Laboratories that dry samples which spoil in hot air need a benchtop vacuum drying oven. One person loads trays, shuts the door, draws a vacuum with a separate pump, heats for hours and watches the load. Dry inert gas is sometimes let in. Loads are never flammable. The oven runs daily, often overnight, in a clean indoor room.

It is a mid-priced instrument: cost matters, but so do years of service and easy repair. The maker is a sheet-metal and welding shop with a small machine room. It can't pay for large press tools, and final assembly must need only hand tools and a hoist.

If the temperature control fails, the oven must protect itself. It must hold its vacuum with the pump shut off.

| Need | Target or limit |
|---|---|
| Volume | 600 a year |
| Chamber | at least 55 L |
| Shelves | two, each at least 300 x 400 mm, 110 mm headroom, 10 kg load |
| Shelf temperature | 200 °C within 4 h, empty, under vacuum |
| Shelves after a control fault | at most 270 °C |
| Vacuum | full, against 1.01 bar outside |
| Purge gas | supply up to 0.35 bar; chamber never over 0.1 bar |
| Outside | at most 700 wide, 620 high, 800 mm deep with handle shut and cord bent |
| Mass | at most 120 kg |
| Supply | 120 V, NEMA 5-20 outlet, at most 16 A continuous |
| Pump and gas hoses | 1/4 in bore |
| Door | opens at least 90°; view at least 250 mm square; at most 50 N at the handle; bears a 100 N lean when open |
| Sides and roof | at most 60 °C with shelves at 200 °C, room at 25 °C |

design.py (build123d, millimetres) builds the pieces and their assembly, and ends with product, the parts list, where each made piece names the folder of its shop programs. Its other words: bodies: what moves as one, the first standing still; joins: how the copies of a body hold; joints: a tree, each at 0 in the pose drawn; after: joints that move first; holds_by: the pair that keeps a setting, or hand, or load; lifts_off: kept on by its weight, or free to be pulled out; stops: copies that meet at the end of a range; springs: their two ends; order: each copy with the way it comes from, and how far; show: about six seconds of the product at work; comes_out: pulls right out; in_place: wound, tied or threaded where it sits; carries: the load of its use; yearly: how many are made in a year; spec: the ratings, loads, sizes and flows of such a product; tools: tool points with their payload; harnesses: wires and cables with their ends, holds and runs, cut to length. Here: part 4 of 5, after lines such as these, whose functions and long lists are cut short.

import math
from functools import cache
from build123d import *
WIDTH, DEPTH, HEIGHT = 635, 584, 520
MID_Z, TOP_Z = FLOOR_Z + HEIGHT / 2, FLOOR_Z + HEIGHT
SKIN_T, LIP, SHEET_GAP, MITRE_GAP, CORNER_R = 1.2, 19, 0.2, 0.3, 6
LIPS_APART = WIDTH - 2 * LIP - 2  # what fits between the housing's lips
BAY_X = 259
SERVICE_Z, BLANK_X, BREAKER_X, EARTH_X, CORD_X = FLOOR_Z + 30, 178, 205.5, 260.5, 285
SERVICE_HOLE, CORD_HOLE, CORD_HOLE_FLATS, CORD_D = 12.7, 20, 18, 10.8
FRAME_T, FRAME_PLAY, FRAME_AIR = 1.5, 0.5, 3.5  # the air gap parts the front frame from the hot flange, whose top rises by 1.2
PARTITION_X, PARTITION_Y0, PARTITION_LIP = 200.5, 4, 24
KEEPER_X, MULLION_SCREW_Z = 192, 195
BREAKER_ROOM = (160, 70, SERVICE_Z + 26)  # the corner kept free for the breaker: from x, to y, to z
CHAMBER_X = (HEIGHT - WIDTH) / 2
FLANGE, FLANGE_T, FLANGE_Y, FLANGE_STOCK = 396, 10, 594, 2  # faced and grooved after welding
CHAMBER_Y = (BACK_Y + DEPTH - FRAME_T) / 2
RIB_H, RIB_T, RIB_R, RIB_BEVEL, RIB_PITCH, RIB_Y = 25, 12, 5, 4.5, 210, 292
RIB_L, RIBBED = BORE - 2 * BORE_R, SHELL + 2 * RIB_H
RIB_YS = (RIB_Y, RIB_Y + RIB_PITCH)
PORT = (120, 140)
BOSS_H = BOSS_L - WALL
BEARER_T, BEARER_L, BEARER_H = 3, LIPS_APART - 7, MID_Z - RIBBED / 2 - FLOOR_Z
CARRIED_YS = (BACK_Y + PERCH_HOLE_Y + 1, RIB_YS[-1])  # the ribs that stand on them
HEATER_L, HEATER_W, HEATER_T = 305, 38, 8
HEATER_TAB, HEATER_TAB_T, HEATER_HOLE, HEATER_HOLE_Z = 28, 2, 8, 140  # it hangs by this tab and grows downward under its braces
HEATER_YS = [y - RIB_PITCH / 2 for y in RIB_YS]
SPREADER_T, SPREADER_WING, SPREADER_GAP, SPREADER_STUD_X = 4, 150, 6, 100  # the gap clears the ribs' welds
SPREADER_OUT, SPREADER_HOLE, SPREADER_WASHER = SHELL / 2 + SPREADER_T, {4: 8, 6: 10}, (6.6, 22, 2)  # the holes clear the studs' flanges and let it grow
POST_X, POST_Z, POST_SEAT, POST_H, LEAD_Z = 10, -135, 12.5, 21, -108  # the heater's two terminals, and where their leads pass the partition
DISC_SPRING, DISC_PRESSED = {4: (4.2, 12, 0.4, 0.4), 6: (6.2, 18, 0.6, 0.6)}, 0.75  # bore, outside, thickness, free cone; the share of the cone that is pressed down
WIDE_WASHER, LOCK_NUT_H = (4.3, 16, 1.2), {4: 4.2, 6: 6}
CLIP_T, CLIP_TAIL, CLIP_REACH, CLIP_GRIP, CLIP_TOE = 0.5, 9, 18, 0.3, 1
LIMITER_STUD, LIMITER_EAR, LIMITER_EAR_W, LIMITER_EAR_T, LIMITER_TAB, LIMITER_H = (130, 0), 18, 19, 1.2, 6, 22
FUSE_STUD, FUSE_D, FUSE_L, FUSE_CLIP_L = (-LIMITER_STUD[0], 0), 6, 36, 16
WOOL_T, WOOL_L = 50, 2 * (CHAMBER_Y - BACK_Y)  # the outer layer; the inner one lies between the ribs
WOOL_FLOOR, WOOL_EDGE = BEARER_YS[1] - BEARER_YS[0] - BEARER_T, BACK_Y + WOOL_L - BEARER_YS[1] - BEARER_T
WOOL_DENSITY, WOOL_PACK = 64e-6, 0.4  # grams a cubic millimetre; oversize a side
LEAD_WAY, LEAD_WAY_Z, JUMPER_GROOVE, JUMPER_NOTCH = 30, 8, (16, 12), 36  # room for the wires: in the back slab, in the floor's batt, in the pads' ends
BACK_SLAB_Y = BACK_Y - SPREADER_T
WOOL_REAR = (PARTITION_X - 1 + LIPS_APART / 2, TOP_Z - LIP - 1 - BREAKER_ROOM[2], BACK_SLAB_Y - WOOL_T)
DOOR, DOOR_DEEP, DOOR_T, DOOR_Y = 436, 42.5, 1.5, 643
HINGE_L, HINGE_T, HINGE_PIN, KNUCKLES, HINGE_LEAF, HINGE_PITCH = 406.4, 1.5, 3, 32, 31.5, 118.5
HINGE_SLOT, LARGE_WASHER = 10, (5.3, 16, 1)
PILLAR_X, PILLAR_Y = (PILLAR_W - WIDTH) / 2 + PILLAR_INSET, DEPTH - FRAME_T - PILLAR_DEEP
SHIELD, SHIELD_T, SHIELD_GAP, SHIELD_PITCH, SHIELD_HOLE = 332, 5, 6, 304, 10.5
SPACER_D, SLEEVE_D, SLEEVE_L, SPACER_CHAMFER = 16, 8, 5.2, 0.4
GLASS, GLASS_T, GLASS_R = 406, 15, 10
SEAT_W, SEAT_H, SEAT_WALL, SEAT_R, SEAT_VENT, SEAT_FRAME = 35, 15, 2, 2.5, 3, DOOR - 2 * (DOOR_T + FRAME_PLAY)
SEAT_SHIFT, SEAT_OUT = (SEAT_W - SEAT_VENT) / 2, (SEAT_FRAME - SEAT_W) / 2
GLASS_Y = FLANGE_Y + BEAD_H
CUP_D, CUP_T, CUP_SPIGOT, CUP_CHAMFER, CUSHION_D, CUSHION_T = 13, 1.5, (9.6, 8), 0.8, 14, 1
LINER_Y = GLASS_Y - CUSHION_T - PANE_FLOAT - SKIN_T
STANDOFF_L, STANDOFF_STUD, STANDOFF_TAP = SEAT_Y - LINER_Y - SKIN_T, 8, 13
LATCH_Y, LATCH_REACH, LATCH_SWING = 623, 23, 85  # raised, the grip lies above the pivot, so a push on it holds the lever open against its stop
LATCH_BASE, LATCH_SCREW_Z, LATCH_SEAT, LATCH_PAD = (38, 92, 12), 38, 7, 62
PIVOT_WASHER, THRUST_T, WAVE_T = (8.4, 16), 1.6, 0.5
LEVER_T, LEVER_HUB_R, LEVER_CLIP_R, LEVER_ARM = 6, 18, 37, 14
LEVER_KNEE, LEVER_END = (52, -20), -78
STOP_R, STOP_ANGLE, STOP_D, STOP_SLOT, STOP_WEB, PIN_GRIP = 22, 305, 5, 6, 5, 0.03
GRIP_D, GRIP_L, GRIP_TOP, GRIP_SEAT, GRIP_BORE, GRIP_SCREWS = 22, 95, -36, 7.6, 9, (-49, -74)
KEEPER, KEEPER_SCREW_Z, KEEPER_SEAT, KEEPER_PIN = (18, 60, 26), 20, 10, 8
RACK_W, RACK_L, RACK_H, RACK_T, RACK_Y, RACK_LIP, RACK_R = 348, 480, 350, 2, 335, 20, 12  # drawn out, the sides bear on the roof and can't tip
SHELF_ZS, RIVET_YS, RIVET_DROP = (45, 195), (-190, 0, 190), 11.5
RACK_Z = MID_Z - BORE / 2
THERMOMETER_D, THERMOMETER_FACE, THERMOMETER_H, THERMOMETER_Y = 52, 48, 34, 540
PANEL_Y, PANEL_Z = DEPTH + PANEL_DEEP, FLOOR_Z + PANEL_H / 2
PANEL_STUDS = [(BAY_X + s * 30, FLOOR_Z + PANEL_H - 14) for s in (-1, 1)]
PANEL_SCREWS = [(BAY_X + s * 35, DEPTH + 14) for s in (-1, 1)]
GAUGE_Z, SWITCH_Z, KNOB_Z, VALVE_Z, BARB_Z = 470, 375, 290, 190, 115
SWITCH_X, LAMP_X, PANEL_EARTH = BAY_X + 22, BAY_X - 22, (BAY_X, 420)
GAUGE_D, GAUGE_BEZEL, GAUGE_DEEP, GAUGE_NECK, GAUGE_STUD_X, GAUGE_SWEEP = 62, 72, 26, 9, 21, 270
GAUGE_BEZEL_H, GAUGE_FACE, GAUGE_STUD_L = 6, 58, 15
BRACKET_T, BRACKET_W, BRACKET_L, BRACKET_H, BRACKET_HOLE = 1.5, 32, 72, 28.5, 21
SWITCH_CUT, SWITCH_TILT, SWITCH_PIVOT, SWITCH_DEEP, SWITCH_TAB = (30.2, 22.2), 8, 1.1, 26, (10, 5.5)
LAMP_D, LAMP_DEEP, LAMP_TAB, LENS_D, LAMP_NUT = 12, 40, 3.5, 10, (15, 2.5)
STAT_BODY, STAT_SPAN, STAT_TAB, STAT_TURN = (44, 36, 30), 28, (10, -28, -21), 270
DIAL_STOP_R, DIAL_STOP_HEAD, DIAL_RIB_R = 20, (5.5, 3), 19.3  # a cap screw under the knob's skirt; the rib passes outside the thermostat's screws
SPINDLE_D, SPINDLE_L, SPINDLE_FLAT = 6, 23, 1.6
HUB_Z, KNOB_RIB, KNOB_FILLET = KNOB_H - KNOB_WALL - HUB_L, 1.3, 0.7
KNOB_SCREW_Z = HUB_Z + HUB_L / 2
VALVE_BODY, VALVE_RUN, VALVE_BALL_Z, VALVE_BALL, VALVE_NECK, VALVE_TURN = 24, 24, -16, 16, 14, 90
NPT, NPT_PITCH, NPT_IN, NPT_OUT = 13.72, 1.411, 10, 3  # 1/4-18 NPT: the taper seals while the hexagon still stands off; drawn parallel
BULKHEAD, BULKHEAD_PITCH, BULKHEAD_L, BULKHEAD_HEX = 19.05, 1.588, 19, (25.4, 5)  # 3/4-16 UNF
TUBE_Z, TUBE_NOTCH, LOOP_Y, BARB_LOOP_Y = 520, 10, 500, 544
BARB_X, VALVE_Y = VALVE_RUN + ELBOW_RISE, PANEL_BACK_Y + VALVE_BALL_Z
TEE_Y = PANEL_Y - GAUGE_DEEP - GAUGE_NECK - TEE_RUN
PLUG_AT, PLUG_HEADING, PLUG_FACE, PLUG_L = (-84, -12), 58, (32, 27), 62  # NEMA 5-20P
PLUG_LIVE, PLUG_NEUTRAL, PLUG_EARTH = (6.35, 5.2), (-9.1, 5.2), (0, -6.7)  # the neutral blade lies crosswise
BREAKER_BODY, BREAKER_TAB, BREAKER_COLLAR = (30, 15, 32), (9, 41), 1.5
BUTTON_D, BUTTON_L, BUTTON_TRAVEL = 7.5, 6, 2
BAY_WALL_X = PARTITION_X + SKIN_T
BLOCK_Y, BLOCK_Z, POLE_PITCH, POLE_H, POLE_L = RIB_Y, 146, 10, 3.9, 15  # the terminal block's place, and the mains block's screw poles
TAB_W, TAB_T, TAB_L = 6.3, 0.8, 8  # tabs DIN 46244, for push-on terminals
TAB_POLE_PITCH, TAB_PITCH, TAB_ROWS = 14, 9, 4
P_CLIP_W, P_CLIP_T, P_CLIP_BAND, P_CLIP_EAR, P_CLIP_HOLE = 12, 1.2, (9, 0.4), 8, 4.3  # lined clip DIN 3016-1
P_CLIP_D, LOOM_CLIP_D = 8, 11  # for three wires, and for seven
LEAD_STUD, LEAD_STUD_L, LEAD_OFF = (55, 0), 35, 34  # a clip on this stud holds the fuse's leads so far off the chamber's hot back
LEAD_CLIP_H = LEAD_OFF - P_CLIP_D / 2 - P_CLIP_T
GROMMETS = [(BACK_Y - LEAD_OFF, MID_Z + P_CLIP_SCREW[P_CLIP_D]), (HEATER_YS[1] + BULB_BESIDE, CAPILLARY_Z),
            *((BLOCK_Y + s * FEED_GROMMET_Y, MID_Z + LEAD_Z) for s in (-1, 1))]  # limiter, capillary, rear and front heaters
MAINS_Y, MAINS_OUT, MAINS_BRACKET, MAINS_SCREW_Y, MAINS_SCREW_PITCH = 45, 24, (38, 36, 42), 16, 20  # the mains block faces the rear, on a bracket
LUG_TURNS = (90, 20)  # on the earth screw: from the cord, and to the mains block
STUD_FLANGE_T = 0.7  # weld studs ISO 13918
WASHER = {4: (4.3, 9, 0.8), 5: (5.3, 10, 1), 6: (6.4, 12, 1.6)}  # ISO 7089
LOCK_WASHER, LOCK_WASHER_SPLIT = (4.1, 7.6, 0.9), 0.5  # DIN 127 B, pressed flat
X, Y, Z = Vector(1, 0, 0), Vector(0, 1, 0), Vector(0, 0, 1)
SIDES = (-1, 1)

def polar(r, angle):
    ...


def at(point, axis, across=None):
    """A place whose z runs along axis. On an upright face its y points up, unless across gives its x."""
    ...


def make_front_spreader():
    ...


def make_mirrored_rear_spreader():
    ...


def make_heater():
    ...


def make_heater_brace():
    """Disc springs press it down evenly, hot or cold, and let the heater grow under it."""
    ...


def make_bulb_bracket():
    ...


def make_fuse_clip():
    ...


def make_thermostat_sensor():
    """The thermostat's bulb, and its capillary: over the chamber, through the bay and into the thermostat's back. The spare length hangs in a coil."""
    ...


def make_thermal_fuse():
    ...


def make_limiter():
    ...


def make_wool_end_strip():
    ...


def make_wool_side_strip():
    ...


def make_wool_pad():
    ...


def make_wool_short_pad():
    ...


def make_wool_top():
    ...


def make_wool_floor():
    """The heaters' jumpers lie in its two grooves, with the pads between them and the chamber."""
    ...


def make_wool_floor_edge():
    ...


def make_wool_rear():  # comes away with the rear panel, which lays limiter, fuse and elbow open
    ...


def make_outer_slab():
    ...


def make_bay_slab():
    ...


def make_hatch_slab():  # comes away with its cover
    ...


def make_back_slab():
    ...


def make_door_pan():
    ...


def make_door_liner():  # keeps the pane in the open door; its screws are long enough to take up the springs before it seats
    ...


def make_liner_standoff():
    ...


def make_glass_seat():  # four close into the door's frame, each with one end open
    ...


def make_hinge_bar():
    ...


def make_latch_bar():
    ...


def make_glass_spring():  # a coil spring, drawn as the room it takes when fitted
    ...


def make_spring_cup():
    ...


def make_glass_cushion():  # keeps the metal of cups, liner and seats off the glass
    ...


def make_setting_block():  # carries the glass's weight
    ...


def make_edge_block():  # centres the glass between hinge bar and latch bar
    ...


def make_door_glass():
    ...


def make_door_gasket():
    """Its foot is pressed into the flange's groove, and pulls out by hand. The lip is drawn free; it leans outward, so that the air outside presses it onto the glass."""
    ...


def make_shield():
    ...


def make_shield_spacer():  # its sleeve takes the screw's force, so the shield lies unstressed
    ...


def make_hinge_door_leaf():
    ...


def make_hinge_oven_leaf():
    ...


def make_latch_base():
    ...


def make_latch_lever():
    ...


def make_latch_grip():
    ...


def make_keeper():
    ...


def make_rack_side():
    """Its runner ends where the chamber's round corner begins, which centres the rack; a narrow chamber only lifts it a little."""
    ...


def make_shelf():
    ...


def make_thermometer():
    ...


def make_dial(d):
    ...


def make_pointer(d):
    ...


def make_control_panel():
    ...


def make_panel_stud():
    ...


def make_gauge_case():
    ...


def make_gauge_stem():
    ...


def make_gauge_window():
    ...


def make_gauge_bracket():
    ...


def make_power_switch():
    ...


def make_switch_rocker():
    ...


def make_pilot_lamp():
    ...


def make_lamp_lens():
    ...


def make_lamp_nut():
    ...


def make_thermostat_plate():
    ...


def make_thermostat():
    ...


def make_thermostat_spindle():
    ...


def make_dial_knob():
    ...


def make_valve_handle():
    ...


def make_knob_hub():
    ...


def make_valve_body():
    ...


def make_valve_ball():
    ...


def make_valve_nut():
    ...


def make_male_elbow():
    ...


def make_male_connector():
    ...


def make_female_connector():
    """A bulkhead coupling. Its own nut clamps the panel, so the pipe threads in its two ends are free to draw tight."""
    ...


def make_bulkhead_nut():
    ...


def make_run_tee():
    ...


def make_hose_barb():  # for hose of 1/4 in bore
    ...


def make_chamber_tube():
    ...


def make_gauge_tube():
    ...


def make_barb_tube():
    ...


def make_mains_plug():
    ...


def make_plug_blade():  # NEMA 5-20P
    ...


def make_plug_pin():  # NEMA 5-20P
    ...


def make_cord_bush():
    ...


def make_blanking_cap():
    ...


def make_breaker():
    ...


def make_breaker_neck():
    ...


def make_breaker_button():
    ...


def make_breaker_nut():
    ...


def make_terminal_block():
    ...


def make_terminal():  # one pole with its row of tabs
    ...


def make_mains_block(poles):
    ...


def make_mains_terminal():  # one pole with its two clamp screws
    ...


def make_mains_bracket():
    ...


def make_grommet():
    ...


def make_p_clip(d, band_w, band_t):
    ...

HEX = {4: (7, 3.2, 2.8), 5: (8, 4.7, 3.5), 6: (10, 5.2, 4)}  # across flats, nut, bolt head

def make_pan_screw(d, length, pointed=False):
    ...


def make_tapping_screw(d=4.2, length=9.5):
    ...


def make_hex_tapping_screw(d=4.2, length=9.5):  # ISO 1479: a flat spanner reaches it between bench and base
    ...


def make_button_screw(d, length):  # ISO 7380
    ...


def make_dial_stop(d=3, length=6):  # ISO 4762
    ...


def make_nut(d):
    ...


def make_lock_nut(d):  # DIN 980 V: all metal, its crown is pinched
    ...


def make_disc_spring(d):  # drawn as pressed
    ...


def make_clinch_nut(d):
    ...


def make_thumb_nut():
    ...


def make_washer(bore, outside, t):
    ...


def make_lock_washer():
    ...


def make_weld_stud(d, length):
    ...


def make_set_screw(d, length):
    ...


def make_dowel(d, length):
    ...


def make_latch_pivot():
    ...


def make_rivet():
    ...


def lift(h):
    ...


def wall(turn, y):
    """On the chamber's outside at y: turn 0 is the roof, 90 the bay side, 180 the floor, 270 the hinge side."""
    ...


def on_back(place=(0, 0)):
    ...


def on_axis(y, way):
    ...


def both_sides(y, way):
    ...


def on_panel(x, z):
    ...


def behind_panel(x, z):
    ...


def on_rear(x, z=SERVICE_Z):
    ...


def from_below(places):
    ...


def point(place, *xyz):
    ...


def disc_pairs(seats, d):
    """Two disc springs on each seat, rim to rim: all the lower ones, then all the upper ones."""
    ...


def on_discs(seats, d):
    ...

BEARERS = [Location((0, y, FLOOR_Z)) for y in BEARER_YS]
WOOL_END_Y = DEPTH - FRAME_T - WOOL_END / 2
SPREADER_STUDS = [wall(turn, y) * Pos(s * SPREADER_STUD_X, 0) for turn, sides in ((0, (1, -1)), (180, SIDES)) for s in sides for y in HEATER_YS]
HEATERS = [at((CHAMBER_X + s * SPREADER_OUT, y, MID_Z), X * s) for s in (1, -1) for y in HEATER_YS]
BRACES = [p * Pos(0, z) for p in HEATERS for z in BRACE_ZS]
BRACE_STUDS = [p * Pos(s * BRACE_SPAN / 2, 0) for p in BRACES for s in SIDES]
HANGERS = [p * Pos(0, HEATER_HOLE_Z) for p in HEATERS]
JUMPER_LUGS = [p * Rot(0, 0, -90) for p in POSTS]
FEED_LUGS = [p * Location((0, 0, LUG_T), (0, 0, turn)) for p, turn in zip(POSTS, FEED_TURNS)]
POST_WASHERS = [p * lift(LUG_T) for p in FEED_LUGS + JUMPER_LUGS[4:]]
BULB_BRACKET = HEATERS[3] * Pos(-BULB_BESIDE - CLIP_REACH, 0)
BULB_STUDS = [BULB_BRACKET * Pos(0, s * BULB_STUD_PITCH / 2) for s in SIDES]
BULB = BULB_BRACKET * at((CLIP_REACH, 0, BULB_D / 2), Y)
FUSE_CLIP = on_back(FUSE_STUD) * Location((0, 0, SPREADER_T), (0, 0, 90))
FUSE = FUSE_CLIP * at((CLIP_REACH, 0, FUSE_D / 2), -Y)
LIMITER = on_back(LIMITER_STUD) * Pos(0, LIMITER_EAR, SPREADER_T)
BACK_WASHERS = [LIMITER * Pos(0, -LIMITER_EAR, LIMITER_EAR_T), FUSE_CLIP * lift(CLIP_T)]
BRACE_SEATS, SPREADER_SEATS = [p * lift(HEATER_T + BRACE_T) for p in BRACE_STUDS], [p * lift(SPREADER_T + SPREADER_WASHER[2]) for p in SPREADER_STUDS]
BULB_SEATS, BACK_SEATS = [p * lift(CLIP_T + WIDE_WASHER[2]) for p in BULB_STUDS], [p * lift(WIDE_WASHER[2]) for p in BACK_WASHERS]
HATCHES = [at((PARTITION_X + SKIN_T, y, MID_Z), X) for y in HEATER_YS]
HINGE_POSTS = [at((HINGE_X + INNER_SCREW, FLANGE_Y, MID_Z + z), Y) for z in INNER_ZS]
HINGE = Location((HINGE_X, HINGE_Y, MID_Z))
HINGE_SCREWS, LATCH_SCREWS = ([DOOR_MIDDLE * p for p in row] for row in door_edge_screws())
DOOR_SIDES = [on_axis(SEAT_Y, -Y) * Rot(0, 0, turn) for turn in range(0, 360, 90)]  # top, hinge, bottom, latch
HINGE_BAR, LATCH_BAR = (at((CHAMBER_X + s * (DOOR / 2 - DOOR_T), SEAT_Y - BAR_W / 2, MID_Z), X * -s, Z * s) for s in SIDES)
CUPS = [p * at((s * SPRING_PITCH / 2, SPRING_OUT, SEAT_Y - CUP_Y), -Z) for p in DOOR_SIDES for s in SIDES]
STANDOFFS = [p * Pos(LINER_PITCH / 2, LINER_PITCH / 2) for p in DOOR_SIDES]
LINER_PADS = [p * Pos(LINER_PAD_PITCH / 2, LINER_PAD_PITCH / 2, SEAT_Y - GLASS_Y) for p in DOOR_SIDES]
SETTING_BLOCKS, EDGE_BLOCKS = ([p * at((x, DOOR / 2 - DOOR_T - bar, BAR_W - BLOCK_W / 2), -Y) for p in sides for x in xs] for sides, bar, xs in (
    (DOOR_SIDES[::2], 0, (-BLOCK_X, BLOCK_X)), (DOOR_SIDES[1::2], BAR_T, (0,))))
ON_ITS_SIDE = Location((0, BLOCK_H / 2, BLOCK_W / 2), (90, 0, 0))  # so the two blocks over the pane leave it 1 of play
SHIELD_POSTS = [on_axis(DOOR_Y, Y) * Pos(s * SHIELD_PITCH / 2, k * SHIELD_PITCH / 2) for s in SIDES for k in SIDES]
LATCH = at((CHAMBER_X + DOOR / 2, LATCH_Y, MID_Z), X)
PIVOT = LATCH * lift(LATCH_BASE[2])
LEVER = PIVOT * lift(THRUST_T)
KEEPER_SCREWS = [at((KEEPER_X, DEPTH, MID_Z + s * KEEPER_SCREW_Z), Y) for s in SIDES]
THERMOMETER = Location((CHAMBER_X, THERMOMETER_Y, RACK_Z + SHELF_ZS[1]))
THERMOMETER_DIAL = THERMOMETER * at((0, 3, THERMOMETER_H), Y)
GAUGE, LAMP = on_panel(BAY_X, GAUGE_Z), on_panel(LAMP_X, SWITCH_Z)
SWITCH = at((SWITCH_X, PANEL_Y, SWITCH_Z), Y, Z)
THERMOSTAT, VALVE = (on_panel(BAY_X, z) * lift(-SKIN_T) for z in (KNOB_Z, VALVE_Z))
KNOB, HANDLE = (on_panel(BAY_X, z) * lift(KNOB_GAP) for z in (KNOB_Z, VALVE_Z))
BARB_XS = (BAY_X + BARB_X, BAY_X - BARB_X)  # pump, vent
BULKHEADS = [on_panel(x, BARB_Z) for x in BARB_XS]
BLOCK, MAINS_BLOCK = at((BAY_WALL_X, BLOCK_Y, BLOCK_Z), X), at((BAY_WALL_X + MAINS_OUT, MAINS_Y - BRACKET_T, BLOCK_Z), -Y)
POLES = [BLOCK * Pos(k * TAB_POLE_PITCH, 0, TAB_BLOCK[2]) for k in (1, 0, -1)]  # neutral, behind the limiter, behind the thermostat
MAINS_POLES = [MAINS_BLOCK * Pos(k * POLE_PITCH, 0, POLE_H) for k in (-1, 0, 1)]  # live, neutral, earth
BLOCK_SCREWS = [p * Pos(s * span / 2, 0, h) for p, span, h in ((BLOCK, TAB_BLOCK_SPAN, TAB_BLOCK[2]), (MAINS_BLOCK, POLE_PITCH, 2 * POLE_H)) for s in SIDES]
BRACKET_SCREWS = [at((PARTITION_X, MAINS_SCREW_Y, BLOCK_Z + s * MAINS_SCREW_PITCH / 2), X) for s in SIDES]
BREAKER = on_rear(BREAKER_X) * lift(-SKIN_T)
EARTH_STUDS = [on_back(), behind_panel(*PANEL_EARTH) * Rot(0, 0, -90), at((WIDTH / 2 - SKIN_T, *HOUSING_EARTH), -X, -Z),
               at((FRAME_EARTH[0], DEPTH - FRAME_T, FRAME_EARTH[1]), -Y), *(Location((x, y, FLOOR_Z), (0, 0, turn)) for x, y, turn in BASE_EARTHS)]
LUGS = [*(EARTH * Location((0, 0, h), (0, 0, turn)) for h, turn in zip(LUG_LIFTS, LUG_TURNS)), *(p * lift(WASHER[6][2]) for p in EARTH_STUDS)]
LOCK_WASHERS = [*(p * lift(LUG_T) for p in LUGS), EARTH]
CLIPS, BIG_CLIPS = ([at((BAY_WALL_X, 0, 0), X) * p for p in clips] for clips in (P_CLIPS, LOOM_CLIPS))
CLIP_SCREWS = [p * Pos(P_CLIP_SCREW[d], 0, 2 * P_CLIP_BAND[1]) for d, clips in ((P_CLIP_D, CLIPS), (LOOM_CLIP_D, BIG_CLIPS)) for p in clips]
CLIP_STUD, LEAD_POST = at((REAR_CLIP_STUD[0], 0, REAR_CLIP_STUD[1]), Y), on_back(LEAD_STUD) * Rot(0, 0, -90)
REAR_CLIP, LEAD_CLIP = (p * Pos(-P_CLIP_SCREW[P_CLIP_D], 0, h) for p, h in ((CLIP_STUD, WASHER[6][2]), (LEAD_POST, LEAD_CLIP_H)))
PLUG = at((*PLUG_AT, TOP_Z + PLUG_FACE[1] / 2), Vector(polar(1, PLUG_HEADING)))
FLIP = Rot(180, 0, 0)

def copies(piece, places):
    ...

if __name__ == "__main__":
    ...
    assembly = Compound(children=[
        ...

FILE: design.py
        *copies(make_mirrored_rear_spreader(), both_sides(HEATER_YS[0], -Y)),  # Mirrored rear spreader
        *copies(make_front_spreader(), both_sides(HEATER_YS[1], -Y) + both_sides(HEATER_YS[1], Y)),  # Front spreader
        *copies(make_weld_stud(6, 16), SPREADER_STUDS),  # Spreader stud
        *copies(make_washer(*SPREADER_WASHER), [p * lift(SPREADER_T) for p in SPREADER_STUDS]),  # Spreader washer
        *copies(make_disc_spring(6), disc_pairs(SPREADER_SEATS, 6)),  # Spreader disc spring
        *copies(make_lock_nut(6), on_discs(SPREADER_SEATS, 6)),  # Spreader nut
        *copies(make_heater(), HEATERS),  # Heater
        *copies(make_heater_brace(), [p * lift(HEATER_T) for p in BRACES]),  # Heater brace
        *copies(make_weld_stud(6, 25), [p * lift(-SPREADER_T) for p in BRACE_STUDS]),  # Brace stud
        *copies(make_disc_spring(6), disc_pairs(BRACE_SEATS, 6)),  # Brace disc spring
        *copies(make_lock_nut(6), on_discs(BRACE_SEATS, 6)),  # Brace nut
        *copies(make_weld_stud(6, 16), [p * lift(-SPREADER_T) for p in HANGERS]),  # Heater stud
        *copies(make_washer(*WASHER[6]), [p * lift(HEATER_TAB_T) for p in HANGERS]),  # Heater washer
        *copies(make_lock_nut(6), [p * lift(HEATER_TAB_T + WASHER[6][2]) for p in HANGERS]),  # Heater nut
        *copies(make_washer(*WASHER[4]), POST_WASHERS),  # Post washer
        *copies(make_nut(4), [p * lift(WASHER[4][2]) for p in POST_WASHERS]),  # Post nut
        BULB_BRACKET * make_bulb_bracket(),  # Bulb bracket-1
        *copies(make_weld_stud(4, 16), [p * lift(-SPREADER_T) for p in BULB_STUDS]),  # Bulb stud
        *copies(make_washer(*WIDE_WASHER), [p * lift(CLIP_T) for p in BULB_STUDS]),  # Bulb washer
        *copies(make_disc_spring(4), disc_pairs(BULB_SEATS, 4)),  # Bulb disc spring
        *copies(make_lock_nut(4), on_discs(BULB_SEATS, 4)),  # Bulb nut
        Location(BULB.position) * make_thermostat_sensor(),  # Thermostat sensor-1
        LIMITER * make_limiter(),  # Limiter-1
        FUSE_CLIP * make_fuse_clip(),  # Fuse clip-1
        FUSE * make_thermal_fuse(),  # Thermal fuse-1
        *copies(make_weld_stud(4, 16), [on_back(LIMITER_STUD), on_back(FUSE_STUD)]),  # Back stud
        *copies(make_washer(*WIDE_WASHER), BACK_WASHERS),  # Back washer
        *copies(make_disc_spring(4), disc_pairs(BACK_SEATS, 4)),  # Back disc spring
        *copies(make_lock_nut(4), on_discs(BACK_SEATS, 4)),  # Back nut
        *copies(make_wool_end_strip(), [wall(turn, WOOL_END_Y) for turn in (0, 180)]),  # Wool end strip
        *copies(make_wool_side_strip(), [wall(turn, WOOL_END_Y) for turn in (90, 270)]),  # Wool side strip
        *copies(make_wool_pad(), [wall(turn, y) * lift(SPREADER_T) for turn, ys in ((0, HEATER_YS), (180, HEATER_YS[1:])) for y in ys]),  # Wool pad
        wall(180, (CARRIED_YS[0] + RIB_YS[0]) / 2) * lift(SPREADER_T) * make_wool_short_pad(),  # Wool short pad-1
        wall(0, CHAMBER_Y) * lift(RIB_H) * make_wool_top(),  # Wool top-1
        BEARERS[0] * Pos(CHAMBER_X, BEARER_T + WOOL_FLOOR / 2) * make_wool_floor(),  # Wool floor-1
        BEARERS[1] * Pos(CHAMBER_X, BEARER_T + WOOL_EDGE / 2) * make_wool_floor_edge(),  # Wool floor edge-1

        wall(270, (BACK_SLAB_Y + PILLAR_Y) / 2) * lift(RIB_H) * make_outer_slab(),  # Outer slab-1
        at((CHAMBER_X + RIBBED / 2, CHAMBER_Y, MID_Z), X) * make_bay_slab(),  # Bay slab-1
        *copies(make_hatch_slab(), [p * lift(-WOOL_T) for p in HATCHES]),  # Hatch slab
        on_axis(BACK_SLAB_Y, -Y) * make_back_slab(),  # Back slab-1
        at(((WOOL_REAR[0] - LIPS_APART) / 2, 0, BREAKER_ROOM[2] + WOOL_REAR[1] / 2), Y) * make_wool_rear(),  # Wool rear-1

        on_axis(DOOR_Y, -Y) * make_door_pan(),  # Door pan-1
        at((CHAMBER_X, LINER_Y, MID_Z), Y, X) * make_door_liner(),  # Door liner-1
        *copies(make_liner_standoff(), STANDOFFS),  # Liner standoff
        *copies(make_pan_screw(4, 12), [p * lift(STANDOFF_L + SKIN_T) for p in STANDOFFS]),  # Liner screw
        *copies(make_glass_seat(), [p * Pos(SEAT_SHIFT, SEAT_OUT, -SEAT_H / 2) for p in DOOR_SIDES]),  # Glass seat
        HINGE_BAR * make_hinge_bar(),  # Hinge bar-1
        LATCH_BAR * make_latch_bar(),  # Latch bar-1
        *copies(make_glass_spring(), [p * lift(CUP_T) for p in CUPS]),  # Glass spring
        *copies(make_spring_cup(), CUPS),  # Spring cup
        *copies(make_glass_cushion(), [p * lift(-CUSHION_T) for p in CUPS] + LINER_PADS + [p * lift(-GLASS_T - CUSHION_T) for p in LINER_PADS]),  # Glass cushion
        on_axis(GLASS_Y, Y) * make_door_glass(),  # Door glass-1
        on_axis(FLANGE_Y, Y) * make_door_gasket(),  # Door gasket-1
        *copies(make_setting_block(), [p * ON_ITS_SIDE for p in SETTING_BLOCKS[:2]] + SETTING_BLOCKS[2:]),  # Setting block
        *copies(make_edge_block(), EDGE_BLOCKS),  # Edge block
        on_axis(DOOR_Y + SHIELD_GAP, Y) * make_shield(),  # Shield-1
        *copies(make_shield_spacer(), SHIELD_POSTS),  # Shield spacer
        *copies(make_clinch_nut(5), [p * lift(-DOOR_T) * FLIP for p in SHIELD_POSTS]),  # Shield nut
        *copies(make_washer(*LARGE_WASHER), [p * lift(SHIELD_GAP + SLEEVE_L) for p in SHIELD_POSTS]),  # Shield washer
        *copies(make_pan_screw(5, 16), [p * lift(SHIELD_GAP + SLEEVE_L + LARGE_WASHER[2]) for p in SHIELD_POSTS]),  # Shield screw
        HINGE * make_hinge_oven_leaf(),  # Hinge oven leaf-1
        HINGE * make_hinge_door_leaf(),  # Hinge door leaf-1
        *copies(make_washer(*WASHER[5]), [p * lift(HINGE_T) for p in HINGE_POSTS]),  # Inner hinge washer
        *copies(make_button_screw(5, 12), [p * lift(HINGE_T + WASHER[5][2]) for p in HINGE_POSTS]),  # Inner hinge screw
        *copies(make_washer(*LARGE_WASHER), [p * lift(HINGE_T) for p in HINGE_SCREWS]),  # Hinge washer
        *copies(make_pan_screw(5, 10), [p * lift(HINGE_T + LARGE_WASHER[2]) for p in HINGE_SCREWS]),  # Outer hinge screw

        LATCH * make_latch_base(),  # Latch base-1
        *copies(make_washer(*WASHER[5]), [p * lift(LATCH_SEAT) for p in LATCH_SCREWS]),  # Latch washer
        *copies(make_pan_screw(5, 16), [p * lift(LATCH_SEAT + WASHER[5][2]) for p in LATCH_SCREWS]),  # Latch screw
        LATCH * Location(polar(STOP_R, STOP_ANGLE)) * make_dowel(STOP_D, 20),  # Stop pin-1
        PIVOT * make_latch_pivot(),  # Latch pivot-1
        *copies(make_washer(*PIVOT_WASHER, THRUST_T), [PIVOT, LEVER * lift(LEVER_T)]),  # Thrust washer
        PIVOT * lift(LEVER_T + 2 * THRUST_T) * make_washer(*PIVOT_WASHER, WAVE_T),  # Wave washer-1
        LEVER * make_latch_lever(),  # Latch lever-1
        LEVER * at((LEVER_KNEE[0], GRIP_TOP, LEVER_T / 2), -Y) * make_latch_grip(),  # Latch grip-1
        *copies(make_pan_screw(4, 10), [LEVER * Pos(LEVER_KNEE[0], v, LEVER_T / 2 + GRIP_SEAT) for v in GRIP_SCREWS]),  # Grip screw
        at((KEEPER_X, DEPTH, MID_Z), Y) * make_keeper(),  # Keeper-1
        at((KEEPER_X + KEEPER[0] / 2, LATCH_Y - LATCH_REACH, MID_Z), -X) * make_dowel(KEEPER_PIN, 28),  # Keeper pin-1
        *copies(make_pan_screw(5, 20), [p * lift(KEEPER_SEAT) for p in KEEPER_SCREWS]),  # Keeper screw

        *copies(make_rack_side(), [Location((CHAMBER_X + s * RACK_W / 2, RACK_Y, RACK_Z), (0, 0, 90 - 90 * s)) for s in SIDES]),  # Rack side
        *copies(make_shelf(), [at((CHAMBER_X, RACK_Y, RACK_Z + z), -Z) for z in SHELF_ZS]),  # Shelf
        *copies(make_rivet(), [at((CHAMBER_X + s * RACK_W / 2, RACK_Y + y, RACK_Z + z - RIVET_DROP), X * s) for s in SIDES for z in SHELF_ZS for y in RIVET_YS]),  # Rivet
        THERMOMETER * make_thermometer(),  # Thermometer-1
        THERMOMETER_DIAL * make_dial(THERMOMETER_FACE),  # Thermometer dial-1
        THERMOMETER_DIAL * Rot(0, 0, 205) * make_pointer(THERMOMETER_FACE),  # Thermometer pointer-1

        at((BAY_X, PANEL_Y, PANEL_Z), -Y) * make_control_panel(),  # Control panel-1
        *copies(make_panel_stud(), [at((x, DEPTH, z), Y) for x, z in PANEL_STUDS]),  # Panel stud
        *copies(make_clinch_nut(4), [at((x, DEPTH - FRAME_T, z), -Y) for x, z in PANEL_STUDS]),  # Stud nut
        *copies(make_hex_tapping_screw(), from_below(PANEL_SCREWS)),  # Panel screw
        GAUGE * make_gauge_case(),  # Gauge case-1
        GAUGE * lift(-GAUGE_DEEP - GAUGE_NECK) * make_gauge_stem(),  # Gauge stem-1
        GAUGE * make_dial(GAUGE_FACE),  # Gauge dial-1
        GAUGE * Rot(0, 0, -45) * make_pointer(GAUGE_FACE),  # Gauge pointer-1
        GAUGE * lift(3) * make_gauge_window(),  # Gauge window-1
        GAUGE * lift(-SKIN_T - BRACKET_H) * make_gauge_bracket(),  # Gauge bracket-1
        *copies(make_thumb_nut(), [behind_panel(BAY_X + s * GAUGE_STUD_X, GAUGE_Z) * lift(BRACKET_H) for s in SIDES]),  # Thumb nut
        SWITCH * make_power_switch(),  # Power switch-1
        SWITCH * Location((0, 0, SWITCH_PIVOT), (0, -SWITCH_TILT, 0)) * make_switch_rocker(),  # Switch rocker-1
        LAMP * make_pilot_lamp(),  # Pilot lamp-1
        LAMP * make_lamp_lens(),  # Lamp lens-1
        behind_panel(LAMP_X, SWITCH_Z) * make_lamp_nut(),  # Lamp nut-1
        THERMOSTAT * make_thermostat_plate(),  # Thermostat plate-1
        THERMOSTAT * make_thermostat(),  # Thermostat-1
        THERMOSTAT * make_thermostat_spindle(),  # Thermostat spindle-1
        *copies(make_pan_screw(4, 6), [on_panel(BAY_X + s * STAT_SPAN / 2, KNOB_Z) for s in SIDES]),  # Thermostat screw
        KNOB * make_dial_knob(),  # Dial knob-1
        on_panel(BAY_X, KNOB_Z - DIAL_STOP_R) * make_dial_stop(),  # Dial stop-1
        behind_panel(BAY_X, KNOB_Z - DIAL_STOP_R) * make_clinch_nut(3),  # Dial stop nut-1
        *copies(make_knob_hub(), [p * lift(HUB_Z) for p in (KNOB, HANDLE)]),  # Knob hub
        KNOB * at((SPINDLE_FLAT + 12, 0, KNOB_SCREW_Z), X) * make_set_screw(4, 12),  # Knob set screw-1

        VALVE * make_valve_body(),  # Valve body-1
        VALVE * make_valve_ball(),  # Valve ball-1
        VALVE * lift(SKIN_T) * make_valve_nut(),  # Valve nut-1
        HANDLE * make_valve_handle(),  # Valve handle-1
        HANDLE * at((SPINDLE_FLAT + 10, 0, KNOB_SCREW_Z), X) * make_set_screw(4, 10),  # Handle set screw-1
        *copies(make_male_elbow(), [at((BAY_X + s * VALVE_RUN, VALVE_Y, VALVE_Z), X * s, -Y) for s in (1, -1)]),  # Valve elbow
        *copies(make_male_connector(), [at((BAY_X, VALVE_Y - VALVE_RUN, VALVE_Z), -Y), *(p * lift(-BULKHEAD_L) * FLIP for p in BULKHEADS)]),  # Male connector
        *copies(make_female_connector(), BULKHEADS),  # Female connector
        *copies(make_bulkhead_nut(), [behind_panel(x, BARB_Z) for x in BARB_XS]),  # Bulkhead nut
        *copies(make_hose_barb(), [p * lift(BULKHEAD_HEX[1] + NPT_OUT) for p in BULKHEADS]),  # Hose barb
        at((BAY_X, TEE_Y, GAUGE_Z), -Y) * make_run_tee(),  # Run tee-1
        on_back(PORT) * Location((0, 0, BOSS_H), (0, 0, 90)) * make_male_elbow(),  # Chamber elbow-1
        Location((BAY_X, TEE_Y, TUBE_Z)) * make_chamber_tube(),  # Chamber tube-1
        Location((BAY_X, LOOP_Y, GAUGE_Z)) * make_gauge_tube(),  # Gauge tube-1
        *copies(make_barb_tube(), [Location((x, BARB_LOOP_Y, VALVE_Z)) for x in BARB_XS]),  # Barb tube

        PLUG * make_mains_plug(),  # Mains plug-1
        *copies(make_plug_blade(), [PLUG * Location(PLUG_LIVE, 90), PLUG * Location(PLUG_NEUTRAL)]),  # Plug blade
        PLUG * Location(PLUG_EARTH) * make_plug_pin(),  # Plug pin-1
        on_rear(CORD_X) * make_cord_bush(),  # Cord bush-1
        on_rear(BLANK_X) * make_blanking_cap(),  # Blanking cap-1
        BREAKER * make_breaker(),  # Breaker-1
        BREAKER * make_breaker_neck(),  # Breaker neck-1
        BREAKER * lift(BUTTON_TRAVEL) * make_breaker_button(),  # Breaker button-1
        on_rear(BREAKER_X) * make_breaker_nut(),  # Breaker nut-1
        on_rear(EARTH_X) * make_pan_screw(4, 20),  # Earth screw-1
        *copies(make_weld_stud(4, 10), EARTH_STUDS),  # Earth stud
        *copies(make_washer(*WASHER[6]), EARTH_STUDS),  # Earth washer
        *copies(make_lock_washer(), LOCK_WASHERS),  # Lock washer
        *copies(make_nut(4), [p * lift(LOCK_WASHER[2]) for p in LOCK_WASHERS]),  # Earth nut
        BLOCK * make_terminal_block(),  # Terminal block-1
        *copies(make_terminal(), POLES),  # Terminal
        at((BAY_WALL_X, MAINS_Y, BLOCK_Z), X) * make_mains_bracket(),  # Mains bracket-1
        *copies(make_clinch_nut(4), [p * FLIP for p in BRACKET_SCREWS]),  # Bracket nut
        *copies(make_pan_screw(4, 6), [p * lift(SKIN_T + BRACKET_T) for p in BRACKET_SCREWS]),  # Bracket screw
        MAINS_BLOCK * make_mains_block(3),  # Mains block-1
        *copies(make_mains_terminal(), MAINS_POLES),  # Mains terminal
        *copies(make_tapping_screw(2.9, 13), BLOCK_SCREWS),  # Block screw
        *copies(make_grommet(), [at((PARTITION_X, y, z), X) for y, z in GROMMETS]),  # Grommet
        *copies(make_p_clip(P_CLIP_D, *P_CLIP_BAND), [*CLIPS, REAR_CLIP]),  # Cable clip
        *copies(make_p_clip(LOOM_CLIP_D, *P_CLIP_BAND), BIG_CLIPS),  # Loom clip
        *copies(make_tapping_screw(), CLIP_SCREWS),  # Clip screw
        CLIP_STUD * make_weld_stud(4, 10),  # Clip stud-1
        CLIP_STUD * make_washer(*WASHER[6]),  # Clip washer-1
        CLIP_STUD * lift(WASHER[6][2] + 2 * P_CLIP_BAND[1]) * make_lock_nut(4),  # Clip nut-1
        LEAD_POST * make_weld_stud(4, LEAD_STUD_L),  # Standoff stud-1
        LEAD_CLIP * make_p_clip(P_CLIP_D, *P_CLIP_BAND),  # Hot clip-1
        *copies(make_nut(4), [LEAD_POST * lift(LEAD_CLIP_H + h) for h in (-HEX[4][1], 2 * P_CLIP_BAND[1])]),  # Standoff nut
    ])


# ================================================================ the cord, and the wiring inside
# One supply, 120 V 50/60 Hz 13.3 A, and no board. No wire crosses a joint. Each clamp and tab takes one wire.
#   net    colour  from - to                                                       A      AWG
#   LINE   black   plug L - breaker                                                13.3   14, cord
#   L      black   breaker - mains block L - power switch                          13.3   14
#   L_SW   brown   power switch - thermostat                                       13.3   14
#   STAT   red     thermostat - terminal block 3 - thermal fuse                    13.3   14, then 12
#   FUSED  red     thermal fuse - limiter                                          13.3   12
#   HEAT   orange  limiter - terminal block 2                                      13.3   12
#                  from there to heaters 1 and 2, on to 3 and 4; to the lamp       6.7, 3.3; 0.002   14; 16
#   N      white   plug N - inline pair - mains block N - power switch             13.3   14
#   N_SW   grey    power switch - terminal block 1, then to the loads as HEAT      13.3   14
#   PE     green   plug - earth screw - mains block PE - base; from the base to chamber (12), control panel, front frame and housing (14)
AMPS, LAMP_AMPS = 13.3, 0.002
BAY_WIRE, LAMP_WIRE = "AWG14 silicone 600 V", "AWG16 silicone 600 V"  # to 200 C; both bear the breaker's 20 A
HEATER_WIRE, LIMITER_WIRE = "AWG14 mica-glass 600 V", "AWG12 mica-glass 600 V"  # nickel-clad copper, UL 5107, to 450 C: all that passes the partition
COLOURS = {"L": "black", "L_SW": "brown", "STAT": "red", "FUSED": "red", "HEAT": "orange", "N": "white", "N_SW": "grey", "PE": "green-yellow"}
PUSH_ON, RING, HOT_RING, HOT_FLAG = "spade 6.3 insulated", "ring M4", "ring M4 nickel uninsulated", "flag 6.3 nickel uninsulated"
SLEEVE, BLACK_SLEEVE = "white glass-fibre sleeve", "black glass-fibre sleeve"  # every tape is glass cloth too: no nylon or PVC lies near the chamber
CORD_L, CORD_END, SERVICE_LOOP = 1800, 26, 300  # outside; its jacket inside the panel; the loop on which the rear panel is stood aside
NEUTRAL_PAIR, NEUTRAL_WAY = (245, 32, 78), (-1, -0.7, 0.3)  # where the cord's neutral is plugged to the loop's
JUMPER_D, JUMPER_TAPE, JUMPER_BEND, JUMPER_TAIL = 8, 90, 14, 170  # the sleeved pair; its tapes, from the middle; its corners; from tape to heater


def end(on, by, out, row, **pins):
    """Like terminals side by side, each at its point; row is the way across a tab, or along a stud."""
    return {"on": on, "by": by, "at": list(sum(pins.values(), Vector()) / len(pins)), "out": list(out), "row": list(row), "pins": {name: list(p) for name, p in pins.items()}}


def rings(on, by, **lugs):
    first = next(iter(lugs.values()))
    return end(on, by, first.x_axis.direction, first.z_axis.direction, **{name: lug.position for name, lug in lugs.items()})


def on_stud(k, by=RING):
    return rings(f"Earth stud-{k}", by, PE=LUGS[len(LUG_TURNS) + k - 1])


def on_block(**tabs):
    """Push-on terminals on the terminal block, each by its pole and its row from the top."""
    pins = {name: point(POLES[pole - 1], 0, ((TAB_ROWS + 1) / 2 - row) * TAB_PITCH, TAB_T + TAB_L) for name, (pole, row) in tabs.items()}
    return {**end("Terminal block-1", PUSH_ON, X, Y, **pins), "keyed": "each pole has one wire colour"}


def on_mains_block(side):
    """Ferrules in the mains block's upper (1) or lower (-1) clamps."""
    return end("Mains block-1", "ferrule", Z * side, X, **{name: point(pole, 0, side * POLE_L / 2, 0) for name, pole in zip(("L", "N", "PE"), MAINS_POLES)})


def clipped(name, clip, way, d=P_CLIP_D):
    return {"by": name, "at": list(point(clip, 0, 0, d / 2 + P_CLIP_T)), "along": list(way)}


def in_grommet(k):
    return {"by": f"Grommet-{k}", "at": [PARTITION_X, *GROMMETS[k - 1]], "along": list(X)}


def breakout(place, way):
    return {"at": list(place), "along": list(Vector(way).normalized())}


def dressed(*via, **more):
    return {"via": [list(v) if isinstance(v, tuple) else v for v in via], "dressed": True, **more}


def wire(net, start, finish, kind, *amps):
    return [net, start, finish, f"{kind} {COLOURS[net]}", *amps]

def heater_jumper(k):
    """From a heater on the bay side to the one opposite: taped into a groove of the floor's batt, and slid under the chamber with it."""
    y, z, posts = HEATER_YS[k], MID_Z - RIBBED / 2 - JUMPER_GROOVE[1] + JUMPER_D / 2, SPREADER_OUT + POST_SEAT
    near, far = ([(CHAMBER_X + s * posts, y, z + JUMPER_BEND), (CHAMBER_X + s * (posts - JUMPER_BEND), y, z)] for s in (1, -1))
    return {"name": f"{('Rear', 'Front')[k]} jumper", "after": "Wool floor-1",
            "ends": {"near": rings(f"Heater-{k + 1}", HOT_RING, N=JUMPER_LUGS[2 * k], L=JUMPER_LUGS[2 * k + 1]),
                     "far": rings(f"Heater-{k + 3}", HOT_RING, N=JUMPER_LUGS[2 * k + 5], L=JUMPER_LUGS[2 * k + 4])},
            "holds": {name: {"by": "tape", "on": "Wool floor-1", "at": [CHAMBER_X + s * JUMPER_TAPE, y, z], "along": list(X)} for name, s in (("t1", 1), ("t2", -1))},
            "runs": [dressed("near", JUMPER_TAIL, *near, "t1", 2 * JUMPER_TAPE, "t2", JUMPER_TAIL, *far[::-1], "far", cover=SLEEVE)],
            "wires": [wire("HEAT", "near.L", "far.L", HEATER_WIRE, AMPS / 4), wire("N_SW", "near.N", "far.N", HEATER_WIRE, AMPS / 4)]}


def heater_leads(k):
    """From the terminal block through partition and slab to a heater on the bay side."""
    (y, z), s, x = GROMMETS[2 + k], SIDES[k], FEED_LUGS[0].position.X
    return {"name": f"{('Rear', 'Front')[k]} heater leads", "after": f"Grommet-{k + 3}",
            "ends": {"block": on_block(N=(1, k + 1), L=(2, k + 1)), "heater": rings(f"Heater-{k + 1}", HOT_RING, N=FEED_LUGS[2 * k], L=FEED_LUGS[2 * k + 1])},
            "holds": {"wall": in_grommet(k + 3)},
            "runs": [{"via": ["block", 95, "wall"], "cover": SLEEVE}, dressed("wall", 130, (x, y, z), (x, y + s * 60, z - 6), "heater", cover=SLEEVE)],
            "wires": [wire("HEAT", "block.L", "heater.L", HEATER_WIRE, AMPS / 2), wire("N_SW", "block.N", "heater.N", HEATER_WIRE, AMPS / 2)]}


def limiter_harness():
    """Takes the whole current to the thermal fuse and the limiter on the chamber's back, and earths the chamber."""
    (y, z), turn = GROMMETS[0], FUSE.position.X - FUSE_L
    return {"name": "Limiter harness", "after": "Cable clip-1",
            "ends": {"block": on_block(HEAT=(2, 3), STAT=(3, 3)), "base": on_stud(8), "chamber": on_stud(1, HOT_RING),
                     **{f"fuse_{way}": end("Thermal fuse-1", "lead", X * s, Z, L=point(FUSE, 0, 0, s * FUSE_L / 2)) for way, s in (("in", 1), ("out", -1))},
                     **{f"limiter_{way}": end("Limiter-1", HOT_FLAG, X * -s, Y, L=point(LIMITER, 0, s * LIMITER_TAB, LIMITER_H - TAB_L / 2)) for way, s in (("in", 1), ("out", -1))}},
            "holds": {"fork": breakout((-130, y, z), X), "back": clipped("Hot clip-1", LEAD_CLIP, X), "join": breakout((125, y, z), X), "wall": in_grommet(1),
                      **{f"c{k + 1}": clipped(f"Cable clip-{k + 1}", CLIPS[k], way) for k, way in enumerate((-Z, Y, Y))}},
            "runs": [["fuse_in", 54, "fork"], dressed("fuse_out", 129, (turn, FUSE.position.Y, FUSE.position.Z), (turn, y, z), "fork"),
                     ["chamber", 60, "back"], ["back", 80, "limiter_in"], ["limiter_out", 52, "join"],
                     ["fork", 129, "back", 130, [LIMITER.position.X, y - 8, z], "join", 76, "wall", 125, [228, 58, 288], [215, 92, 255], "c1", 135, "c2", 81, "c3", 115, [250, 262, 120], "block"],
                     ["c3", 112, "base"]],
            "wires": [wire("STAT", "block.STAT", "fuse_in.L", LIMITER_WIRE, AMPS), wire("FUSED", "fuse_out.L", "limiter_in.L", LIMITER_WIRE, AMPS),
                      wire("HEAT", "limiter_out.L", "block.HEAT", LIMITER_WIRE, AMPS), wire("PE", "base.PE", "chamber.PE", LIMITER_WIRE)]}


def control_harness():
    """Runs along the partition under the hatches; with the housing off, its terminals are pushed on from the open side."""
    def switch(x):
        return {**end("Power switch-1", PUSH_ON, -Y, X, **{name: point(SWITCH, x, s * SWITCH_TAB[1], -SWITCH_DEEP) for name, s in zip("LN", SIDES)}), "keyed": "wire colours"}

    return {"name": "Control harness", "after": "Loom clip-1",
            "ends": {"mains": on_mains_block(-1), "block": on_block(N=(1, 3), LAMP_N=(1, 4), HEAT=(2, 4), STAT=(3, 4)),
                     "earth": on_stud(5), "base": on_stud(9), "panel": on_stud(2), "switch_in": switch(SWITCH_TAB[0]), "switch_out": switch(0),
                     "lamp": end("Pilot lamp-1", PUSH_ON, -Y, X, **{name: point(LAMP, 0, s * LAMP_TAB, -LAMP_DEEP) for name, s in zip("LN", SIDES)}),
                     "stat": end("Thermostat-1", PUSH_ON, -Z, X, **{name: point(THERMOSTAT, s * STAT_TAB[0], *STAT_TAB[1:]) for name, s in zip(("IN", "OUT"), SIDES)})},
            "holds": {**{f"c{k + 1}": clipped(f"Cable clip-{k + 1}", CLIPS[k], Y) for k in (3, 4)},
                      **{f"l{k + 1}": clipped(f"Loom clip-{k + 1}", BIG_CLIPS[k], way, LOOM_CLIP_D) for k, way in enumerate((Y, Y, Z, Z))},
                      "fan": breakout((250, 522, SWITCH_Z + 5), (1, 0.3, 0.2))},
            "runs": [{"via": ["mains", 105, "c4", 146, "c5", 115, "l1", 86, "l2", 132, "l3", 116, "l4", 82, "fan"], "cover": "ties"},
                     ["fan", 72, "switch_in"], ["fan", 72, "switch_out"], ["fan", 112, "panel"], ["l4", 100, [232, 522, 370], "lamp"], ["l3", 125, "stat"],
                     ["c4", 105, "earth"], ["base", 110, "l1"], ["block", 125, [255, 318, 120], "l1"]],
            "wires": [wire("L", "mains.L", "switch_in.L", BAY_WIRE, AMPS), wire("N", "mains.N", "switch_in.N", BAY_WIRE, AMPS),
                      wire("L_SW", "switch_out.L", "stat.IN", BAY_WIRE, AMPS), wire("STAT", "stat.OUT", "block.STAT", BAY_WIRE, AMPS), wire("N_SW", "switch_out.N", "block.N", BAY_WIRE, AMPS),
                      wire("HEAT", "block.HEAT", "lamp.L", LAMP_WIRE, LAMP_AMPS), wire("N_SW", "block.LAMP_N", "lamp.N", LAMP_WIRE, LAMP_AMPS),
                      wire("PE", "mains.PE", "earth.PE", BAY_WIRE), wire("PE", "base.PE", "panel.PE", BAY_WIRE)]}


def bonding_leads():
    """Painted sheets are earthed by leads, not through their screws. The housing's is fitted through the open rear."""
    return [{"name": f"{name} bond", "after": after, "ends": {"base": on_stud(base), "sheet": on_stud(sheet)},
             "runs": [["base", length, "sheet"]], "wires": [wire("PE", "base.PE", "sheet.PE", BAY_WIRE)]}
            for name, after, base, sheet, length in (("Frame", "Mullion screw-1", 7, 4, 60), ("Housing", "Earth washer-3", 6, 3, 85))]


def on_breaker(side):
    return end("Breaker-1", PUSH_ON, Y, Z, L=point(BREAKER, side * BREAKER_TAB[0], 0, -BREAKER_TAB[1]))


def neutral_pair(side, other):
    """A fully insulated tab and its receptacle: the cord is changed without cutting, and a pulled neutral parts before the earth."""
    return {"by": PUSH_ON, "at": list(NEUTRAL_PAIR), "out": list(Vector(NEUTRAL_WAY).normalized() * side), "mates": other}


def mains_cord():
    """Its bush takes the pull; its PVC cores end on the rear panel, away from the heat."""
    roof, side = TOP_Z + CORD_D / 2, WIDTH / 2 + CORD_D
    lay = [(-15, 120, roof), (-50, 220, roof), (-130, 300, roof), (-130, 410, roof), (-20, 460, roof), (150, 440, roof), (290, 410, roof + 4),  # over the roof,
           (side + 4, 390, 550), (side, 360, 420), (side, 290, 270), (side, 170, 200), (side - 4, 70, 195), (side - 4, 5, 200),  # down the side,
           (298, -12, 202), (262, -20, 180), (250, -28, 138), (262, -32, 96), (281, -22, 70)]  # and to the bush, in a free bow round the corner
    return {"name": "Mains cord", "after": "Cord bush-1",
            "ends": {"plug": {"on": "Mains plug-1", "by": "mould", "at": list(point(PLUG, 0, 0, PLUG_L)), "out": list(PLUG.z_axis.direction)},
                     "jacket": {"by": "strip", "at": [CORD_X, CORD_END, SERVICE_Z], "along": list(Y)},
                     "line": on_breaker(1), "neutral": neutral_pair(-1, "Service loop.neutral"), "earth": rings("Earth screw-1", RING, PE=LUGS[0])},
            "holds": {"bush": {"by": "Cord bush-1", "at": [CORD_X, 0, SERVICE_Z], "along": list(Y)}},
            "runs": [["plug", CORD_L, *map(list, lay), "bush", CORD_END, "jacket"],
                     {"via": ["jacket", 105, [250, 66, 58], "line"], "cover": BLACK_SLEEVE}, {"via": ["jacket", 50, "neutral"], "cover": SLEEVE},
                     ["jacket", 145, [280, 45, 100], [265, 20, 112], "earth"]],  # the slackest core, so it lets go last
            "cables": [{"kind": "3xAWG14 SJTO mains cable", "d": CORD_D, "from": "plug", "to": "jacket",
                        "cores": [["LINE", "L", "L", "black", AMPS], ["N", "N", "N", "white", AMPS], ["PE", "PE", "PE", "green"]]}],
            "wires": [["LINE", "jacket.L", "line.L", "AWG14 black", AMPS], ["N", "jacket.N", "neutral.1", "AWG14 white", AMPS], ["PE", "jacket.PE", "earth.PE", "AWG14 green"]]}


def service_loop():
    """Wired on the rear panel at the bench; it goes into the mains block while the panel stands aside."""
    return {"name": "Service loop", "after": "Cable clip-6",
            "ends": {"load": on_breaker(-1), "neutral": neutral_pair(1, "Mains cord.neutral"), "bond": rings("Earth screw-1", RING, PE=LUGS[1]), "mains": on_mains_block(1)},
            "holds": {"clip": clipped("Cable clip-6", REAR_CLIP, Z)},
            "runs": [["load", 110, [205, 66, 80], [218, 30, 84], "clip"], ["neutral", 45, "clip"], ["bond", 62, "clip"],
                     {"via": ["clip", SERVICE_LOOP, [240, 22, 170], [268, 55, 212], [252, 70, 245], [228, 52, 222], "mains"], "cover": BLACK_SLEEVE}],
            "wires": [wire("L", "load.L", "mains.L", BAY_WIRE, AMPS), wire("N", "neutral.1", "mains.N", BAY_WIRE, AMPS), wire("PE", "bond.PE", "mains.PE", BAY_WIRE)]}


# ================================================================ product
def each(name, count, first=1):
    return [f"{name}-{k}" for k in range(first, first + count)]


def made(name, material, finish, **more):
    return {name: {"folder": name.lower().replace(" ", "_"), "material": material, "finish": finish, **more}}


def bought(name, what, material, finish, grams, *threads, **more):
    return {name: {"bought": what, "material": material, "finish": finish, "grams": grams, **({"threads": list(threads)} if threads else {}), **more}}


def standard(what, *names, **more):
    return {name: {"bought": what, **more} for name in names}


def wool(name, shape):
    return bought(name, f"glass wool insulation batt, 64 kg/m3, sold cut to size: {name[5:]}", "glass wool felt", "#e3cf7a felt", round(shape.volume * WOOL_DENSITY))


def wool_slab(name, shape):
    return bought(name, f"glass wool insulation slab, half stiff, 64 kg/m3, for 540 C, sold cut to size: {name.split()[0].lower()}", "glass wool", "#e3cf7a felt", round(shape.volume * WOOL_DENSITY))


def weld_studs(d, length, grams, *names):
    what, male = f"weld stud M{d} x {length}, ISO 13918 PT, stainless", axial(True, d, {4: 0.7, 6: 1}[d], STUD_FLANGE_T, length)
    return {name: bought(name, what, INOX, BRIGHT, grams, male)[name] for name in names}


def lock_nuts(d, grams, *names):
    what, female = f"all-metal lock nut M{d}, DIN 980 V, stainless", axial(False, d, {4: 0.7, 6: 1}[d], 0, LOCK_NUT_H[d])
    return {name: bought(name, what, INOX, BRIGHT, grams, female)[name] for name in names}


def disc_springs(d, newtons, grams, *names):
    bore, outside, t, cone = DISC_SPRING[d]
    what = f"disc spring {outside} x {bore} x {t}, free height {t + cone:g}, {newtons} N, heat-resisting steel 1.4923, to 500 C"
    return {name: bought(name, what, "spring steel X22CrMoV12-1", "blackened steel", grams)[name] for name in names}


def thread(male, d, pitch, start, end):
    return {"male": male, "d": d, "pitch": pitch, "from": list(start), "to": list(end)}


def axial(male, d, pitch, z0, z1, x=0):
    return thread(male, d, pitch, (x, 0, z0), (x, 0, z1))


def joined(how, names, *hosts):
    """The copies, shared out evenly among the hosts in their order."""
    return [[name, hosts[k * len(hosts) // len(names)], how] for k, name in enumerate(names)]
